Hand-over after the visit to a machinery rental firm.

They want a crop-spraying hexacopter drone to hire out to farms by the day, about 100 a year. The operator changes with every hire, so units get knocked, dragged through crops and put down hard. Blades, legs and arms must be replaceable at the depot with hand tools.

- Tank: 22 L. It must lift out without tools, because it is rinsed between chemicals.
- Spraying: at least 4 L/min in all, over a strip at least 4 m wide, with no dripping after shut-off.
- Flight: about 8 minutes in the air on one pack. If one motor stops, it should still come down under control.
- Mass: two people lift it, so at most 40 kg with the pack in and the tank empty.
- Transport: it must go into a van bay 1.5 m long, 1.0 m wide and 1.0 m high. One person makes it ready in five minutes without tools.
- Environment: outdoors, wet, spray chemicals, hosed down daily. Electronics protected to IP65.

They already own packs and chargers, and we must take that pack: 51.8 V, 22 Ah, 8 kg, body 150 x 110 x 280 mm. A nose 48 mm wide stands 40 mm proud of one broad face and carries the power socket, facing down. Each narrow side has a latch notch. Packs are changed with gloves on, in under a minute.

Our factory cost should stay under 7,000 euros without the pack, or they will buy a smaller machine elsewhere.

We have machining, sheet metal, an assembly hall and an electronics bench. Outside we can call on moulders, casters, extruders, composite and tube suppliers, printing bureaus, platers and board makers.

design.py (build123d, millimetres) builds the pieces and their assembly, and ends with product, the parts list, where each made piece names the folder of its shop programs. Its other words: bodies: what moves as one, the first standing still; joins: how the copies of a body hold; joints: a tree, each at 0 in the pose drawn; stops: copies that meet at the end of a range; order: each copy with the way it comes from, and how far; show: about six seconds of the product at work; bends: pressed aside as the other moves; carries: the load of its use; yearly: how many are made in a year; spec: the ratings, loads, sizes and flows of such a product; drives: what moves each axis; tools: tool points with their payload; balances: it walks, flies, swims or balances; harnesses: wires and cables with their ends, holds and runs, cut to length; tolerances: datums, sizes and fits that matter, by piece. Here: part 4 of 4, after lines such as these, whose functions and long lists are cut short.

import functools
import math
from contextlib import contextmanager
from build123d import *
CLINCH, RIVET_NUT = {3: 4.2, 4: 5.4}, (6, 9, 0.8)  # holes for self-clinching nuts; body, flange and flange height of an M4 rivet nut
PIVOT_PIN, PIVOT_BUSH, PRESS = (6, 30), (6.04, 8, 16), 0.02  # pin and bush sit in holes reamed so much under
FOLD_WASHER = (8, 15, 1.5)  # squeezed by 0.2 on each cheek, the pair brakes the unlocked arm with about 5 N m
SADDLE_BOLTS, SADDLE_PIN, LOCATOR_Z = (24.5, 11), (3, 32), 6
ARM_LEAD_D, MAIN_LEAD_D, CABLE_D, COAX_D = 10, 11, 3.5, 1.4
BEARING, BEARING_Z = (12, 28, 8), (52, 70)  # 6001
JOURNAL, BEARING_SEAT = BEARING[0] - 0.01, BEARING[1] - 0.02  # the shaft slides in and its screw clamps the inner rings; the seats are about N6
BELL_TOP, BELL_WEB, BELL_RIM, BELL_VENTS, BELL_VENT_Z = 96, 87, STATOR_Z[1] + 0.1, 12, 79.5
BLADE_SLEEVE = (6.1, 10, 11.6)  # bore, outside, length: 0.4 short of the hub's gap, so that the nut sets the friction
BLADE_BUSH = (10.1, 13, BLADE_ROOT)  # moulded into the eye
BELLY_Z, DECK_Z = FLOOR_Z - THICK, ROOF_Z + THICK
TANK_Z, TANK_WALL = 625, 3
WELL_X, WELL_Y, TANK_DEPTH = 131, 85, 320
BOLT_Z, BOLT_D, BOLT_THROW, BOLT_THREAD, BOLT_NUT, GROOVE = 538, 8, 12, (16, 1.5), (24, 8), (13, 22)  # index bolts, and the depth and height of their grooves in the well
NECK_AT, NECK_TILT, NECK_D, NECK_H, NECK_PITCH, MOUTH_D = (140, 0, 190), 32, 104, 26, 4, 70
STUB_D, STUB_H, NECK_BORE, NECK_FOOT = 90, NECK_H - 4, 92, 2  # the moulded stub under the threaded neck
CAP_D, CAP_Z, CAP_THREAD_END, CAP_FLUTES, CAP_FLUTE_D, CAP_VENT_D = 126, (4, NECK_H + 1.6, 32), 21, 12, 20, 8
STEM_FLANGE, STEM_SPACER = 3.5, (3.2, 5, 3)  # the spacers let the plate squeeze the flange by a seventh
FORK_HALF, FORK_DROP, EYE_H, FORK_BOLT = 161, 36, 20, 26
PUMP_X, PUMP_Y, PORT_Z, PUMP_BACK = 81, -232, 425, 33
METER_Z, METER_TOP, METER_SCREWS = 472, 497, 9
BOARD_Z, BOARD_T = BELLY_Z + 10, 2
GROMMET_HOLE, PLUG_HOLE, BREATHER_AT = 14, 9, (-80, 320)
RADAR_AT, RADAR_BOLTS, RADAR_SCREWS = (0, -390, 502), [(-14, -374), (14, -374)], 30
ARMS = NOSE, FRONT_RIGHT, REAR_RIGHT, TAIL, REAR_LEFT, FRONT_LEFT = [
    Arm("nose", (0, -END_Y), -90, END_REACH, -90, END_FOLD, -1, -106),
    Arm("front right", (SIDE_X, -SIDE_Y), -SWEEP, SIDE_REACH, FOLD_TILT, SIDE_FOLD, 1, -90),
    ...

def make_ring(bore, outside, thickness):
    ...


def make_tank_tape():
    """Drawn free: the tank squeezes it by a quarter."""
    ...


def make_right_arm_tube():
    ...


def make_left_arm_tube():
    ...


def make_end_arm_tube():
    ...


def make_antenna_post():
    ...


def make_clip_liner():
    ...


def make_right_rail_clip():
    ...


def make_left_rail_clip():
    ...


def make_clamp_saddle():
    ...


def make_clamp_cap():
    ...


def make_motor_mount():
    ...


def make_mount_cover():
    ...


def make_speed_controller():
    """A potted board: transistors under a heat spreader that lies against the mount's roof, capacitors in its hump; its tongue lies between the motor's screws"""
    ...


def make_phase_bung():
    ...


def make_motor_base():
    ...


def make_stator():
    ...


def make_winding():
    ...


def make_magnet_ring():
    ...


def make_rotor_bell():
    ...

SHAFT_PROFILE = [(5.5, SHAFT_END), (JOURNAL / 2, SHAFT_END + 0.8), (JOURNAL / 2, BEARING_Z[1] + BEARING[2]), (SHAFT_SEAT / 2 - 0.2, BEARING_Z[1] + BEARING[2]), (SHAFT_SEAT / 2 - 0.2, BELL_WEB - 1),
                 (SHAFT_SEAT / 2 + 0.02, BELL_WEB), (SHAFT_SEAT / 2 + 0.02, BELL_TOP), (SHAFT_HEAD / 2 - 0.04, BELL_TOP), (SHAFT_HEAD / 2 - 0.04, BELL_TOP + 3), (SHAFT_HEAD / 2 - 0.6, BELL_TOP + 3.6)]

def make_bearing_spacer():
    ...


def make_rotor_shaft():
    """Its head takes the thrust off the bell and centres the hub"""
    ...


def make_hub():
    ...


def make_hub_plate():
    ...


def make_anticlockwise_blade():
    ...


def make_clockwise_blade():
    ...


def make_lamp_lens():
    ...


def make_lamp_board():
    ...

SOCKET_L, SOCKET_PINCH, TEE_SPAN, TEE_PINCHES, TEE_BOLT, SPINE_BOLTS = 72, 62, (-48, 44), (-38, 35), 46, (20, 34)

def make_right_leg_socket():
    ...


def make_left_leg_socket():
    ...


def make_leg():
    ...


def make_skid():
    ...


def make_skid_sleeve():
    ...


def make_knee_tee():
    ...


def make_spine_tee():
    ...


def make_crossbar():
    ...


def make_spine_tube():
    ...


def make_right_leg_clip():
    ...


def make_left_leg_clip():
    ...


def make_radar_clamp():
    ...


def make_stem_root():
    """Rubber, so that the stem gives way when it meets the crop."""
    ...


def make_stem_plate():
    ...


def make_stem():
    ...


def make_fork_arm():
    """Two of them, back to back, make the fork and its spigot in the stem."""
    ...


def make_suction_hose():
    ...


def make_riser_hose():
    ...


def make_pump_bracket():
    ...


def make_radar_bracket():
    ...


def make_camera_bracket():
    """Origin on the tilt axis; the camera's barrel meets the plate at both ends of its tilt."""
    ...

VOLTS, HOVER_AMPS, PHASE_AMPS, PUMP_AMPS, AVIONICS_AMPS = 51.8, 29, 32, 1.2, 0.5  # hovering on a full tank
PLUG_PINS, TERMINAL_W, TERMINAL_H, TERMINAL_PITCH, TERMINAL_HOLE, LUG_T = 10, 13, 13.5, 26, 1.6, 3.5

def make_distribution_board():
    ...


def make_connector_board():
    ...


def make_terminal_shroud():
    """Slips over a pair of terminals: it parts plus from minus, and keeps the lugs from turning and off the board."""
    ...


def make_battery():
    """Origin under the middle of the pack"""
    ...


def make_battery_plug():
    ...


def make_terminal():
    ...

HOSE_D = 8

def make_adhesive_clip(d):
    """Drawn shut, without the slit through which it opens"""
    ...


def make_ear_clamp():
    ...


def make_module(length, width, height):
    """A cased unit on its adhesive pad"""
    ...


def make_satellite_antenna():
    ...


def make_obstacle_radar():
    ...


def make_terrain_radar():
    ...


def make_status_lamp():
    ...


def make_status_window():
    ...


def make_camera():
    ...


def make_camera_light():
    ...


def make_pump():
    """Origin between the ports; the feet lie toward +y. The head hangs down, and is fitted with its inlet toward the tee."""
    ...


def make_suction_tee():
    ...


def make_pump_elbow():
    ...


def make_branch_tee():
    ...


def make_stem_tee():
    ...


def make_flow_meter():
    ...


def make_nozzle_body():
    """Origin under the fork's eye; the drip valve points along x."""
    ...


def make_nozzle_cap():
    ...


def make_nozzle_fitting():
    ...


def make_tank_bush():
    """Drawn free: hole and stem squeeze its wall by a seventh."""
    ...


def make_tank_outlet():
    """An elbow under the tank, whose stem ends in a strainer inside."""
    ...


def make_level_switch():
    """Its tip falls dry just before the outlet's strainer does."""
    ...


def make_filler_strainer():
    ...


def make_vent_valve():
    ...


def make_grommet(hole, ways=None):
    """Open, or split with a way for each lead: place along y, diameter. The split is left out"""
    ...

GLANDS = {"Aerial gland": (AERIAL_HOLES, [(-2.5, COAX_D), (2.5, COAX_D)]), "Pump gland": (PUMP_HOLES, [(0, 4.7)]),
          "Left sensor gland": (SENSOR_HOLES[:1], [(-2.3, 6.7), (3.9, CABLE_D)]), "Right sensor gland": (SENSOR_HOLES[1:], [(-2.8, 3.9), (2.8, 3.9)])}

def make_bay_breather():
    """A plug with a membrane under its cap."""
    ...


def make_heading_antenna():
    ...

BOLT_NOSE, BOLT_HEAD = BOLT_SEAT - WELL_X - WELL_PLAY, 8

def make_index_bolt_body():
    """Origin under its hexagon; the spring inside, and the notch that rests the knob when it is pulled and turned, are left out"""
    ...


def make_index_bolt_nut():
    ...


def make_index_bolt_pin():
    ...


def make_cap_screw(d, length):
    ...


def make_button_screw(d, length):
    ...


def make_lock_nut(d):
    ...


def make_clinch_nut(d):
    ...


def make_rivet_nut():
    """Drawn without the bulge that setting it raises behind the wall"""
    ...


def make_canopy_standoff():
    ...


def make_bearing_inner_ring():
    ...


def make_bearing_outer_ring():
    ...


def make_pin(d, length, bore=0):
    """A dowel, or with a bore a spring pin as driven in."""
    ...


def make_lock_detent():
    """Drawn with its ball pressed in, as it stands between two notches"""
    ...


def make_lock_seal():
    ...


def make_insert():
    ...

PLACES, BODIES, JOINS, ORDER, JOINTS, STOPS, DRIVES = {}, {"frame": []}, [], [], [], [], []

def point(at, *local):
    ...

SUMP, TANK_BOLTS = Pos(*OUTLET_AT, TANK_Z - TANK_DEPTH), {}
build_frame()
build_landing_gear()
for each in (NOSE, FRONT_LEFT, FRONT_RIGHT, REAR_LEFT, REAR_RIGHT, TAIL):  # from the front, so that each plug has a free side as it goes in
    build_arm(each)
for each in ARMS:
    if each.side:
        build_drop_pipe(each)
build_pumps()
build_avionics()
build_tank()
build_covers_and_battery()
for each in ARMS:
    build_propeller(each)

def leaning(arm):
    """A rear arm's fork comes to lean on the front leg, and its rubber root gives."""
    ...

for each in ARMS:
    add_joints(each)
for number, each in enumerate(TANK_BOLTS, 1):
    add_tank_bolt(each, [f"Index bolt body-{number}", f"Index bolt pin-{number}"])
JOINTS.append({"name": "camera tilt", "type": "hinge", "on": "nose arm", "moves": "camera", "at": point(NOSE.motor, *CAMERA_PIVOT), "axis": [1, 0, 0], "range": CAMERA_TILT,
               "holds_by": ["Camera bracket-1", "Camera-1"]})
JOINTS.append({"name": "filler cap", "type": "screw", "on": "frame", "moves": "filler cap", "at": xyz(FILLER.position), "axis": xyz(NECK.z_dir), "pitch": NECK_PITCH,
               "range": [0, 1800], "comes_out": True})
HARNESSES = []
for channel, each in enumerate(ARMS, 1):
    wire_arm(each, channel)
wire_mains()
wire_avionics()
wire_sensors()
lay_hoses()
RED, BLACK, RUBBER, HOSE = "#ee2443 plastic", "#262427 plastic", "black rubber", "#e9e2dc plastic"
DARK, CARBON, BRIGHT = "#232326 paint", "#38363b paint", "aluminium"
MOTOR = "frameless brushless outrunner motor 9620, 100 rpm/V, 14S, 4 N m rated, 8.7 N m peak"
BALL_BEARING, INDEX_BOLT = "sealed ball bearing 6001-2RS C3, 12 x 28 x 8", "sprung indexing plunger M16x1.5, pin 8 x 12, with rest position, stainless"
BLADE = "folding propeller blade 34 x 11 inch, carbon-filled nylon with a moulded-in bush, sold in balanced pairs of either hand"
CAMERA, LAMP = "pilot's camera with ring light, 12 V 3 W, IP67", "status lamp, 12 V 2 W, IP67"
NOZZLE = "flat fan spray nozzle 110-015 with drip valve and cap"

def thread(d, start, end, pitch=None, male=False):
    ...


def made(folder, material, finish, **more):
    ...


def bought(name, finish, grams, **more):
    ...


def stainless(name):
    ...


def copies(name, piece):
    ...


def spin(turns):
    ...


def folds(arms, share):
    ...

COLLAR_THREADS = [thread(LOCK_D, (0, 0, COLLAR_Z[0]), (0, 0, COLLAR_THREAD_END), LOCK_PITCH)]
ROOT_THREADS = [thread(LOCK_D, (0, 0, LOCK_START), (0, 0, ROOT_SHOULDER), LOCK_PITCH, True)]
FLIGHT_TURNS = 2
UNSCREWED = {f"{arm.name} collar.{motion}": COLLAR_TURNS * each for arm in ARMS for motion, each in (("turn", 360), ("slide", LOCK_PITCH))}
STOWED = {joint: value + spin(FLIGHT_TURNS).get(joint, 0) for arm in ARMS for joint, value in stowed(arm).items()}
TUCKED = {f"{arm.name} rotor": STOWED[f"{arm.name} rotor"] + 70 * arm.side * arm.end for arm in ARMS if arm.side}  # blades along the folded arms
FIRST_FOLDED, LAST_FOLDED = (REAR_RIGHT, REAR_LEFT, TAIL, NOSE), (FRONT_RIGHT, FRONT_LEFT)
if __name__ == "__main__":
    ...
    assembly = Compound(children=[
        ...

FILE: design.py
        *copies("Right arm tube", make_right_arm_tube()),  # Right arm tube
        *copies("Left arm tube", make_left_arm_tube()),  # Left arm tube
        *copies("End arm tube", make_end_arm_tube()),  # End arm tube
        *copies("Antenna post", make_antenna_post()),  # Antenna post
        *copies("Right rail clip", make_right_rail_clip()),  # Right rail clip
        *copies("Left rail clip", make_left_rail_clip()),  # Left rail clip
        *copies("Right leg clip", make_right_leg_clip()),  # Right leg clip
        *copies("Left leg clip", make_left_leg_clip()),  # Left leg clip
        *copies("Clip liner", make_clip_liner()),  # Clip liner
        *copies("Clamp saddle", make_clamp_saddle()),  # Clamp saddle
        *copies("Clamp cap", make_clamp_cap()),  # Clamp cap
        *copies("Motor mount", make_motor_mount()),  # Motor mount
        *copies("Mount cover", make_mount_cover()),  # Mount cover

        *copies("Phase bung", make_phase_bung()),  # Phase bung
        *copies("Motor base", make_motor_base()),  # Motor base
        *copies("Rotor bell", make_rotor_bell()),  # Rotor bell
        *copies("Rotor shaft", make_rotor_shaft()),  # Rotor shaft
        *copies("Bearing spacer", make_bearing_spacer()),  # Bearing spacer
        *copies("Hub", make_hub()),  # Hub
        *copies("Hub plate", make_hub_plate()),  # Hub plate
        *copies("Anticlockwise propeller blade", make_anticlockwise_blade()),  # Anticlockwise propeller blade
        *copies("Clockwise propeller blade", make_clockwise_blade()),  # Clockwise propeller blade
        *copies("Lamp lens", make_lamp_lens()),  # Lamp lens
        *copies("Lamp board", make_lamp_board()),  # Lamp board
        *copies("Right leg socket", make_right_leg_socket()),  # Right leg socket
        *copies("Left leg socket", make_left_leg_socket()),  # Left leg socket
        *copies("Leg", make_leg()),  # Leg
        *copies("Skid", make_skid()),  # Skid
        *copies("Knee tee", make_knee_tee()),  # Knee tee
        *copies("Spine tee", make_spine_tee()),  # Spine tee
        *copies("Crossbar", make_crossbar()),  # Crossbar
        *copies("Spine tube", make_spine_tube()),  # Spine tube
        *copies("Radar clamp", make_radar_clamp()),  # Radar clamp
        *copies("Stem root", make_stem_root()),  # Stem root
        *copies("Stem plate", make_stem_plate()),  # Stem plate
        *copies("Stem", make_stem()),  # Stem
        *copies("Fork arm", make_fork_arm()),  # Fork arm
        *copies("Suction hose", make_suction_hose()),  # Suction hose
        *copies("Riser hose", make_riser_hose()),  # Riser hose
        *copies("Pump bracket", make_pump_bracket()),  # Pump bracket
        *copies("Radar bracket", make_radar_bracket()),  # Radar bracket
        *copies("Camera bracket", make_camera_bracket()),  # Camera bracket
        *copies("Distribution board", make_distribution_board()),  # Distribution board
        *copies("Connector board", make_connector_board()),  # Connector board
        *copies("Terminal shroud", make_terminal_shroud()),  # Terminal shroud
        *copies("Motor stator", make_stator()),  # Motor stator
        *copies("Motor winding", make_winding()),  # Motor winding
        *copies("Motor magnet ring", make_magnet_ring()),  # Motor magnet ring
        *copies("Speed controller", make_speed_controller()),  # Speed controller
        *copies("Bearing inner ring", make_bearing_inner_ring()),  # Bearing inner ring
        *copies("Bearing outer ring", make_bearing_outer_ring()),  # Bearing outer ring
        *copies("Battery", make_battery()),  # Battery
        *copies("Battery plug", make_battery_plug()),  # Battery plug
        *copies("Power terminal", make_terminal()),  # Power terminal
        *copies("Hose clip", make_adhesive_clip(HOSE_D)),  # Hose clip
        *copies("Cable clip", make_adhesive_clip(CABLE_D)),  # Cable clip
        *copies("Ear clamp", make_ear_clamp()),  # Ear clamp
        *copies("Flight controller", make_module(72, 48, 21)),  # Flight controller
        *copies("Radio receiver", make_module(51, 41, 12)),  # Radio receiver
        *copies("CAN hub", make_module(56, 40, 12)),  # CAN hub
        *copies("Power module", make_module(53, 30, 14)),  # Power module
        *copies("Satellite antenna", make_satellite_antenna()),  # Satellite antenna
        *copies("Heading antenna", make_heading_antenna()),  # Heading antenna
        *copies("Obstacle radar", make_obstacle_radar()),  # Obstacle radar
        *copies("Terrain radar", make_terrain_radar()),  # Terrain radar
        *copies("Status lamp", make_status_lamp()),  # Status lamp
        *copies("Status lamp window", make_status_window()),  # Status lamp window
        *copies("Camera", make_camera()),  # Camera
        *copies("Camera ring light", make_camera_light()),  # Camera ring light
        *copies("Pump", make_pump()),  # Pump
        *copies("Flow meter", make_flow_meter()),  # Flow meter
        *copies("Suction tee", make_suction_tee()),  # Suction tee
        *copies("Pump elbow", make_pump_elbow()),  # Pump elbow
        *copies("Branch tee", make_branch_tee()),  # Branch tee
        *copies("Stem tee", make_stem_tee()),  # Stem tee
        *copies("Nozzle body", make_nozzle_body()),  # Nozzle body
        *copies("Nozzle cap", make_nozzle_cap()),  # Nozzle cap
        *copies("Nozzle fitting", make_nozzle_fitting()),  # Nozzle fitting
        *copies("Tank bush", make_tank_bush()),  # Tank bush
        *copies("Tank outlet", make_tank_outlet()),  # Tank outlet
        *copies("Level switch", make_level_switch()),  # Level switch
        *copies("Filler strainer", make_filler_strainer()),  # Filler strainer
        *copies("Vent valve", make_vent_valve()),  # Vent valve
        *copies("Index bolt body", make_index_bolt_body()),  # Index bolt body
        *copies("Index bolt pin", make_index_bolt_pin()),  # Index bolt pin
        *copies("Index bolt nut", make_index_bolt_nut()),  # Index bolt nut
        *copies("Tank tape", make_tank_tape()),  # Tank tape
        *copies("Skid sleeve", make_skid_sleeve()),  # Skid sleeve
        *copies("Grommet", make_grommet(GROMMET_HOLE)),  # Grommet
        *copies("Tube grommet", make_grommet(8)),  # Tube grommet
        *copies("Aerial gland", make_grommet(GROMMET_HOLE, GLANDS["Aerial gland"][1])),  # Aerial gland
        *copies("Pump gland", make_grommet(GROMMET_HOLE, GLANDS["Pump gland"][1])),  # Pump gland
        *copies("Left sensor gland", make_grommet(GROMMET_HOLE, GLANDS["Left sensor gland"][1])),  # Left sensor gland
        *copies("Right sensor gland", make_grommet(GROMMET_HOLE, GLANDS["Right sensor gland"][1])),  # Right sensor gland
        *copies("Blanking plug", make_grommet(PLUG_HOLE, [])),  # Blanking plug
        *copies("Bay breather", make_bay_breather()),  # Bay breather
        *copies("Stem spacer", make_ring(*STEM_SPACER)),  # Stem spacer
        *copies("Blade sleeve", make_ring(*BLADE_SLEEVE)),  # Blade sleeve
        *copies("Blade bush", make_ring(*BLADE_BUSH)),  # Blade bush
        *copies("Blade friction washer", make_ring(10.2, 24, 1)),  # Blade friction washer
        *copies("Shaft washer", make_ring(5.3, 15, 1.2)),  # Shaft washer
        *copies("Pivot pin", make_pin(*PIVOT_PIN)),  # Pivot pin
        *copies("Pivot bush", make_ring(*PIVOT_BUSH)),  # Pivot bush
        *copies("Fold friction washer", make_ring(*FOLD_WASHER)),  # Fold friction washer
        *copies("Lock seal", make_lock_seal()),  # Lock seal
        *copies("Lock detent", make_lock_detent()),  # Lock detent
        *copies("Saddle pin", make_pin(*SADDLE_PIN, 1.8)),  # Saddle pin
        *copies("Board standoff", make_ring(3, CLINCH[3], BOARD_Z - BELLY_Z)),  # Board standoff
        *copies("Canopy standoff", make_canopy_standoff()),  # Canopy standoff
        *copies("Clinch nut M3", make_clinch_nut(3)),  # Clinch nut M3
        *copies("Clinch nut M4", make_clinch_nut(4)),  # Clinch nut M4
        *copies("Rivet nut M4", make_rivet_nut()),  # Rivet nut M4
        *copies("Insert M4", make_insert()),  # Insert M4
        *copies("Terminal screw, thread lock", make_button_screw(8, 12)),  # Terminal screw, thread lock
        *copies("Tube screw, thread lock", make_cap_screw(3, 5)),  # Tube screw, thread lock
        *copies("Canopy screw, nylon patch", make_button_screw(3, 8)),  # Canopy screw, nylon patch
        *copies("Lamp screw, nylon patch", make_cap_screw(3, 30)),  # Lamp screw, nylon patch
        *copies("Blade bolt", make_button_screw(6, 30)),  # Blade bolt
        *copies("Shaft screw, thread lock", make_button_screw(5, 10)),  # Shaft screw, thread lock
        *copies("Motor screw, thread lock", make_cap_screw(4, 10)),  # Motor screw, thread lock
        *copies("Hub screw, thread lock", make_cap_screw(4, 30)),  # Hub screw, thread lock
        *copies("Mount screw, thread lock", make_cap_screw(3, 30)),  # Mount screw, thread lock
        *copies("Clamp screw, thread lock", make_cap_screw(4, 16)),  # Clamp screw, thread lock
        *copies("Cap screw M3x16", make_cap_screw(3, 16)),  # Cap screw M3x16
        *copies("Cap screw M3x25", make_cap_screw(3, 25)),  # Cap screw M3x25
        *copies("Cap screw M3x30", make_cap_screw(3, 30)),  # Cap screw M3x30
        *copies("Cap screw M3x35", make_cap_screw(3, 35)),  # Cap screw M3x35
        *copies("Cap screw M4x10, thread lock", make_cap_screw(4, 10)),  # Cap screw M4x10, thread lock
        *copies("Cap screw M4x12, thread lock", make_cap_screw(4, 12)),  # Cap screw M4x12, thread lock
        *copies("Cap screw M4x16, thread lock", make_cap_screw(4, 16)),  # Cap screw M4x16, thread lock
        *copies("Cap screw M4x20", make_cap_screw(4, 20)),  # Cap screw M4x20
        *copies("Cap screw M4x20, thread lock", make_cap_screw(4, 20)),  # Cap screw M4x20, thread lock
        *copies("Cap screw M4x35", make_cap_screw(4, 35)),  # Cap screw M4x35
        *copies("Cap screw M4x60, thread lock", make_cap_screw(4, 60)),  # Cap screw M4x60, thread lock
        *copies("Cap screw M4x65", make_cap_screw(4, 65)),  # Cap screw M4x65
        *copies("Button screw M3x6, thread lock", make_button_screw(3, 6)),  # Button screw M3x6, thread lock
        *copies("Button screw M3x8, thread lock", make_button_screw(3, 8)),  # Button screw M3x8, thread lock
        *copies("Button screw M3x10, thread lock", make_button_screw(3, 10)),  # Button screw M3x10, thread lock
        *copies("Button screw M3x12, thread lock", make_button_screw(3, 12)),  # Button screw M3x12, thread lock
        *copies("Button screw M4x8, thread lock", make_button_screw(4, 8)),  # Button screw M4x8, thread lock
        *copies("Button screw M4x10, thread lock", make_button_screw(4, 10)),  # Button screw M4x10, thread lock
        *copies("Button screw M4x12, thread lock", make_button_screw(4, 12)),  # Button screw M4x12, thread lock
        *copies("Lock nut M3", make_lock_nut(3)),  # Lock nut M3
        *copies("Lock nut M4", make_lock_nut(4)),  # Lock nut M4
        *copies("Lock nut M6", make_lock_nut(6)),  # Lock nut M6
    ])

product = {
    "name": "Agricultural spraying hexacopter drone",
    "yearly": 100,
    "pieces": {
        "Canopy": made("canopy", "ASA", RED),
        "Tail cover": made("tail_cover", "ASA", RED),
        "Tank": made("tank", "HDPE", "#f1eff0 plastic"),
        "Filler neck": made("filler_neck", "HDPE", "#f1eff0 plastic", threads=[thread(NECK_D, (0, 0, NECK_H), (0, 0, NECK_FOOT), NECK_PITCH, True)]),
        "Filler cap": made("filler_cap", "PVC", "#4e4745 plastic", threads=[thread(NECK_D, (0, 0, CAP_Z[0]), (0, 0, CAP_THREAD_END), NECK_PITCH)]),
        "Cap gasket": made("cap_gasket", "rubber EPDM", RUBBER),
        "Right tank guide": made("right_tank_guide", "PA12", BLACK),
        "Left tank guide": made("left_tank_guide", "PA12", BLACK),
        "Front lower deck": made("front_lower_deck", "aluminium 6061-T6", DARK),
        "Front upper deck": made("front_upper_deck", "aluminium 6061-T6", DARK),
        "Rear lower deck": made("rear_lower_deck", "aluminium 6061-T6", DARK),
        "Rear upper deck": made("rear_upper_deck", "aluminium 6061-T6", DARK),
        "Controller plate": made("controller_plate", "aluminium 6061-T6", DARK),
        "Side rail": made("side_rail", "aluminium 6061-T6", DARK),
        "Crush tube": made("crush_tube", "aluminium 6061-T6", BRIGHT),
        "Rail plug": made("rail_plug", "PA12", BLACK),
        "Bulkhead": made("bulkhead", "aluminium 5052-H32", DARK),
        "Bay wall": made("bay_wall", "PA12", BLACK),
        "Right duct bung": made("right_duct_bung", "rubber EPDM", RUBBER),
        "Left duct bung": made("left_duct_bung", "rubber EPDM", RUBBER),
        "Root bung": made("root_bung", "rubber EPDM", RUBBER),
        "Nose bung": made("nose_bung", "rubber EPDM", RUBBER),
        "Battery tray": made("battery_tray", "aluminium 5052-H32", DARK),
        "Battery well": made("battery_well", "PA12", BLACK),
        "Plug gasket": made("plug_gasket", "foam", RUBBER),
        "Battery guide": made("battery_guide", "PA12", BLACK),
        "Battery latch": made("battery_latch", "PA12", BLACK),
        "Canopy seal": made("canopy_seal", "foam", RUBBER),
        "Arm saddle": made("arm_saddle", "aluminium 6061-T6", DARK),
        "Side root": made("side_root", "aluminium 6061-T6", DARK, threads=ROOT_THREADS),  # anodised black
        "End root": made("end_root", "aluminium 6061-T6", BRIGHT, threads=ROOT_THREADS),
        "Hinge end": made("hinge_end", "aluminium 6061-T6", BRIGHT),
        "Lock collar": made("lock_collar", "aluminium 6061-T6", DARK, threads=COLLAR_THREADS),  # anodised black
        "Bright lock collar": made("lock_collar", "aluminium 6061-T6", BRIGHT, threads=COLLAR_THREADS),
        "Right arm tube": made("right_arm_tube", "aluminium 6061-T6", CARBON),
        "Left arm tube": made("left_arm_tube", "aluminium 6061-T6", CARBON),
        "End arm tube": made("end_arm_tube", "aluminium 6061-T6", CARBON),
        "Antenna post": made("antenna_post", "PA12", BLACK),
        "Right rail clip": made("right_rail_clip", "PA12", BLACK),
        "Left rail clip": made("left_rail_clip", "PA12", BLACK),
        "Right leg clip": made("right_leg_clip", "PA12", BLACK),
        "Left leg clip": made("left_leg_clip", "PA12", BLACK),
        "Clip liner": made("clip_liner", "rubber EPDM", RUBBER),
        "Clamp saddle": made("clamp_saddle", "aluminium 6063-T6", BRIGHT),
        "Clamp cap": made("clamp_cap", "aluminium 6063-T6", BRIGHT),
        "Motor mount": made("motor_mount", "aluminium 6061-T6", BRIGHT),
        "Mount cover": made("mount_cover", "aluminium 5052-H32", DARK),
        "Phase bung": made("phase_bung", "rubber EPDM", RUBBER),
        "Motor base": made("motor_base", "aluminium 6061-T6", BRIGHT),
        "Rotor bell": made("rotor_bell", "aluminium 6061-T6", BRIGHT),
        "Rotor shaft": made("rotor_shaft", "stainless steel 420", "stainless steel"),
        "Bearing spacer": made("bearing_spacer", "stainless steel 303", "stainless steel"),
        "Hub": made("hub", "aluminium 6061-T6", BRIGHT),
        "Hub plate": made("hub_plate", "aluminium 6061-T6", BRIGHT),
        "Anticlockwise propeller blade": bought(BLADE, "#34363f plastic", 117),
        "Clockwise propeller blade": bought(BLADE, "#34363f plastic", 117),
        "Lamp lens": made("lamp_lens", "PC", "#9cf08c plastic"),
        "Lamp board": made("lamp_board", "FR4", "white plastic"),
        "Right leg socket": made("right_leg_socket", "PA12", BLACK),
        "Left leg socket": made("left_leg_socket", "PA12", BLACK),
        "Leg": made("leg", "aluminium 6061-T6", CARBON),
        "Skid": made("skid", "aluminium 6061-T4", BRIGHT),
        "Knee tee": made("knee_tee", "PA12", BLACK),
        "Spine tee": made("spine_tee", "PA12", BLACK),
        "Crossbar": made("crossbar", "aluminium 6061-T6", CARBON),
        "Spine tube": made("spine_tube", "aluminium 6061-T6", CARBON),
        "Radar clamp": made("radar_clamp", "PA12", BLACK),
        "Stem root": made("stem_root", "rubber EPDM", RUBBER),
        "Stem plate": made("stem_plate", "aluminium 6061-T6", DARK),
        "Stem": made("stem", "aluminium 6061-T6", CARBON),
        "Fork arm": made("fork_arm", "PA6-GF30", BLACK),
        "Suction hose": made("suction_hose", "TPU", HOSE, tube=12),
        "Riser hose": made("riser_hose", "TPU", HOSE, tube=8),
        "Pump bracket": made("pump_bracket", "aluminium 5052-H32", DARK),
        "Radar bracket": made("radar_bracket", "aluminium 5052-H32", DARK),
        "Camera bracket": made("camera_bracket", "PA12", BLACK),
        "Distribution board": made("distribution_board", "FR4", "green plastic"),
        "Connector board": made("connector_board", "FR4", "green plastic"),
        "Terminal shroud": made("terminal_shroud", "PA12", BLACK),
        "Motor stator": bought(MOTOR, "steel", 370),
        "Motor winding": bought(MOTOR, "copper", 175),
        "Motor magnet ring": bought(MOTOR, "#151517 paint", 215),
        "Speed controller": bought("potted sensorless FOC speed controller (ESC) 14S 63 V 80 A, with 12 V lamp output", "#1f3a2a plastic", 110),
        "Bearing inner ring": bought(BALL_BEARING, "steel", 7),
        "Bearing outer ring": bought(BALL_BEARING, "steel", 15),
        "Battery": bought("lithium polymer smart battery 14S 51.8 V 22 Ah with protection board, thermistor, fuse and power switch", "#2c2e33 plastic", 8000),
        "Battery plug": bought("sealed blind-mate anti-spark battery connector 300 A 100 V, with screw flange", "#e8b21a plastic", 60),
        "Power terminal": bought("solder-in power terminal M8, 25 pins on 2.54, 250 A, tinned brass", "nickel", 15, threads=[thread(8, (0, 0, TERMINAL_H), (0, 0, 2.5))]),
        "Hose clip": bought("self-adhesive hose clip 8 mm", BLACK, 1),
        "Cable clip": bought("self-adhesive cable clip 3.5 mm", BLACK, 1),
        "Ear clamp": bought("stepless ear clamp 10.8 to 13.3 mm, stainless", "stainless steel", 2),
        "Flight controller": bought("flight controller with inertial sensors, barometer and two-antenna GNSS heading, 5 V 5 W", "#3a3f4a paint", 100),
        "Radio receiver": bought("12-channel 2.4 GHz radio receiver, 5 V 1 W, with video link, 12 V 3 W", BLACK, 25),
        "CAN hub": bought("CAN hub, 12 V, with 12 V ports for radars and lamp and 5 V ports for sensors", BLACK, 35),
        "Power module": bought("power module, 63 V in, 5 V 3 A and 12 V 2 A out, with voltage sensing", BLACK, 45),
        "Satellite antenna": bought("GNSS receiver with compass on a pedestal, 5 V 0.5 W", "#55585e plastic", 45),
        "Heading antenna": bought("helical GNSS antenna 16 x 48 with coax lead, IP67", BLACK, 14),
        "Obstacle radar": bought("24 GHz obstacle radar, CAN, 12 V 2 W, IP67", BLACK, 110, threads=[thread(3, (s * RADAR_SCREWS, 0, 0), (s * RADAR_SCREWS, -8, 0)) for s in (-1, 1)]),
        "Terrain radar": bought("24 GHz terrain radar, CAN, 12 V 2 W, IP67", BLACK, 100, threads=[thread(3, (x, 0, 0), (x, 0, -8)) for x in (-22, 22)]),
        "Status lamp": bought(LAMP, BLACK, 30, threads=[thread(3, (s * SPINE_BOLTS[0], 0, 0), (s * SPINE_BOLTS[0], 0, -7)) for s in (-1, 1)]),
        "Status lamp window": bought(LAMP, "white plastic", 2),
        "Camera": bought(CAMERA, "#241f24 plastic", 130),
        "Camera ring light": bought(CAMERA, "white plastic", 6),
        "Pump": bought("brushless diaphragm pump with controller, 44 to 61 V 60 W, 5 L/min, 0.35 MPa, IP67", BLACK, 388),
        "Flow meter": bought("turbine flow meter 12 mm, 5 V", BLACK, 55, threads=[thread(3, (s * METER_SCREWS, PUMP_BACK, 0), (s * METER_SCREWS, PUMP_BACK - 8, 0)) for s in (-1, 1)]),
        "Suction tee": bought("push-fit tee 12 mm", BLACK, 25),
        "Pump elbow": bought("push-fit elbow 8 mm", BLACK, 9),
        "Branch tee": bought("push-fit tee 8 mm", BLACK, 13),
        "Stem tee": bought("push-fit reducing tee 6-8-6 mm with mounting eyes", BLACK, 11),
        "Nozzle body": bought(NOZZLE, BLACK, 26, threads=[thread(10, (0, 0, EYE_H + 7), (0, 0, EYE_H - 3), 1, True)]),
        "Nozzle cap": bought(NOZZLE, "#12b06a plastic", 7),
        "Nozzle fitting": bought("push-fit connector 6 mm, M10x1 female", "nickel", 9, threads=[thread(10, (0, 0, 0), (0, 0, 8.5), 1)]),
        "Tank bush": bought("top-hat tank grommet 20 x 14", RUBBER, 3, material="rubber EPDM"),
        "Tank outlet": bought("push-in tank elbow with strainer and self-closing 12 mm hose coupling", "#4a4442 plastic", 22),
        "Level switch": bought("push-in liquid level sensor, 5 V, with M8 socket", BLACK, 10),
        "Filler strainer": bought("filler strainer basket 68 mm", "white plastic", 18),
        "Vent valve": bought("push-in tank breather 8 mm", "#8d8a88 plastic", 2, material="silicone"),
        "Index bolt body": bought(INDEX_BOLT, "stainless steel", 32, threads=[thread(BOLT_THREAD[0], (0, 0, 0), (0, 0, -BOLT_NOSE), BOLT_THREAD[1], True)]),
        "Index bolt pin": bought(INDEX_BOLT, BLACK, 30),
        "Index bolt nut": stainless("ISO4035 M16x1.5"),
        "Tank tape": bought("self-adhesive closed-cell foam tape 25 x 2, 215 long", RUBBER, 1.5, material="foam"),
        "Skid sleeve": bought("foam rubber tube 38 x 24, 195 long", "#3d3636 rubber", 25, material="foam"),
        "Grommet": bought("cable grommet 14 x 11", RUBBER, 1, material="rubber EPDM"),
        "Tube grommet": bought("cable grommet 8 x 5", RUBBER, 0.4, material="rubber EPDM"),
        "Aerial gland": bought("split sealing grommet 14, two ways of 1.4", RUBBER, 1, material="rubber EPDM"),
        "Pump gland": bought("split sealing grommet 14, one way of 4.7", RUBBER, 1, material="rubber EPDM"),
        "Left sensor gland": bought("split sealing grommet 14, ways of 6.7 and 3.5", RUBBER, 1, material="rubber EPDM"),
        "Right sensor gland": bought("split sealing grommet 14, two ways of 3.9", RUBBER, 1, material="rubber EPDM"),
        "Blanking plug": bought("blanking grommet 9", RUBBER, 0.5, material="rubber EPDM"),
        "Bay breather": bought("push-in membrane vent 9 mm, IP67", RUBBER, 1, material="silicone"),
        "Stem spacer": bought("spacer sleeve 3.2 x 5 x 3, stainless", "stainless steel", 0.3),
        "Blade sleeve": bought("spacer sleeve 6.1 x 10 x 11.6, stainless", "stainless steel", 4.5),
        "Blade bush": bought(BLADE, "brass", 4.5),
        "Blade friction washer": bought("PTFE friction washer 10.2 x 24 x 1", "white plastic", 1, material="PTFE"),
        "Shaft washer": bought("ISO 7093 large washer M5, stainless", "stainless steel", 1.5),
        "Pivot pin": stainless("ISO2338 6x30"),
        "Pivot bush": bought("plain bush 6 x 8 x 16, bronze", "bronze", 3),
        "Fold friction washer": bought("polyurethane washer 8 x 15 x 1.5, 90 Shore A", RUBBER, 0.2, material="TPU"),
        "Lock seal": {"bought": "ORING 41x2", "material": "rubber NBR"},
        "Lock detent": bought("press-in ball plunger 4 x 5, stainless", "stainless steel", 0.3),
        "Saddle pin": bought("ISO 8752 spring pin 3 x 32, stainless", "stainless steel", 1.1),
        "Board standoff": stainless("STANDOFF M3x10"),
        "Canopy standoff": bought("hexagon standoff M3 x 12, male and female, stainless", "stainless steel", 2.4, threads=[thread(3, (0, 0, 0), (0, 0, -5), male=True), thread(3, (0, 0, 12), (0, 0, 4))]),
        "Clinch nut M3": stainless("CLINCH M3"),
        "Clinch nut M4": stainless("CLINCH M4"),
        "Rivet nut M4": bought("knurled flat-head rivet nut M4, stainless", "stainless steel", 1.3, threads=[thread(4, (0, 0, -4.5), (0, 0, -10))]),
        "Insert M4": {"bought": "INSERT M4x8"},
        "Terminal screw, thread lock": stainless("ISO7380 M8x12"),
        "Tube screw, thread lock": stainless("ISO4762 M3x5"),
        "Canopy screw, nylon patch": stainless("ISO7380 M3x8"),
        "Lamp screw, nylon patch": stainless("ISO4762 M3x30"),
        "Blade bolt": stainless("ISO7380 M6x30"),
        "Shaft screw, thread lock": stainless("ISO7380 M5x10"),
        "Motor screw, thread lock": stainless("ISO4762 M4x10"),
        "Hub screw, thread lock": stainless("ISO4762 M4x30"),
        "Mount screw, thread lock": stainless("ISO4762 M3x30"),
        "Clamp screw, thread lock": stainless("ISO4762 M4x16"),
        "Cap screw M3x16": stainless("ISO4762 M3x16"),
        "Cap screw M3x25": stainless("ISO4762 M3x25"),
        "Cap screw M3x30": stainless("ISO4762 M3x30"),
        "Cap screw M3x35": stainless("ISO4762 M3x35"),
        "Cap screw M4x10, thread lock": stainless("ISO4762 M4x10"),
        "Cap screw M4x12, thread lock": stainless("ISO4762 M4x12"),
        "Cap screw M4x16, thread lock": stainless("ISO4762 M4x16"),
        "Cap screw M4x20": stainless("ISO4762 M4x20"),
        "Cap screw M4x20, thread lock": stainless("ISO4762 M4x20"),
        "Cap screw M4x35": stainless("ISO4762 M4x35"),
        "Cap screw M4x60, thread lock": stainless("ISO4762 M4x60"),
        "Cap screw M4x65": stainless("ISO4762 M4x65"),
        "Button screw M3x6, thread lock": stainless("ISO7380 M3x6"),
        "Button screw M3x8, thread lock": stainless("ISO7380 M3x8"),
        "Button screw M3x10, thread lock": stainless("ISO7380 M3x10"),
        "Button screw M3x12, thread lock": stainless("ISO7380 M3x12"),
        "Button screw M4x8, thread lock": stainless("ISO7380 M4x8"),
        "Button screw M4x10, thread lock": stainless("ISO7380 M4x10"),
        "Button screw M4x12, thread lock": stainless("ISO7380 M4x12"),
        "Lock nut M3": stainless("ISO10511 M3"),
        "Lock nut M4": stainless("ISO10511 M4"),
        "Lock nut M6": stainless("ISO7040 M6"),
    },
    "bodies": BODIES,
    "joins": JOINS,
    "joints": JOINTS,
    "stops": STOPS,
    "drives": DRIVES,
    "bends": [[arm.liner, arm.tube] for arm in ARMS if arm.side],
    "tools": [{"on": "Tank-1", "at": [0, 0, TANK_Z - TANK_DEPTH + TANK_WALL], "payload_kg": 22}],
    "balances": True,
    "harnesses": HARNESSES,
    "order": ORDER,
    "tolerances": {
        "Motor base": {"features": [{"at": [0, 0, z + BEARING[2] / 2], "size": "JS6"} for z in BEARING_Z]},
        "Rotor bell": {"features": [{"at": [0, 0, BELL_WEB + 4], "size": "H6"}]},
        "Rotor shaft": {"features": [{"at": [JOURNAL / 2, 0, BEARING_Z[1]], "size": "h5"}, {"at": [SHAFT_PROFILE[5][0], 0, BELL_WEB + 4], "size": "js5"}]},
    },
    "carries": [{"on": ["Tank-1"], "newtons": 220}],
    "show": [
        {"light": True, "seconds": 0.3},
        {"move": spin(FLIGHT_TURNS) | {"camera tilt": 25}, "seconds": 2.5, "steady": True},
        {"move": UNSCREWED | {"camera tilt": 0}, "seconds": 0.6},
        {"move": STOWED, "seconds": 0.8},
        {"move": folds(FIRST_FOLDED, 0.88), "seconds": 0.9},
        {"move": folds(FIRST_FOLDED, 1) | leaning(REAR_RIGHT) | leaning(REAR_LEFT), "seconds": 0.3},
        {"move": folds(LAST_FOLDED, 1) | TUCKED, "seconds": 1.1},
    ],
    # The IP number is that of the two bays and the nose canopy; the motors are vented, with varnished windings and sealed bearings, and their controllers are potted
    "spec": {"grams": 33000, "volts": VOLTS, "watts": 6700, "ip": 65, "run_hours": 0.14, "use": "outdoor, wet", "rpm": 3000,
             "flows": [{"of": "water", "bar": 3.5, "in": point(SUMP, 0, 0, 5), "out": point(FRONT_RIGHT.fittings[0][1], 0, 0, -EYE_H - 68), "bore": 1}]},
}
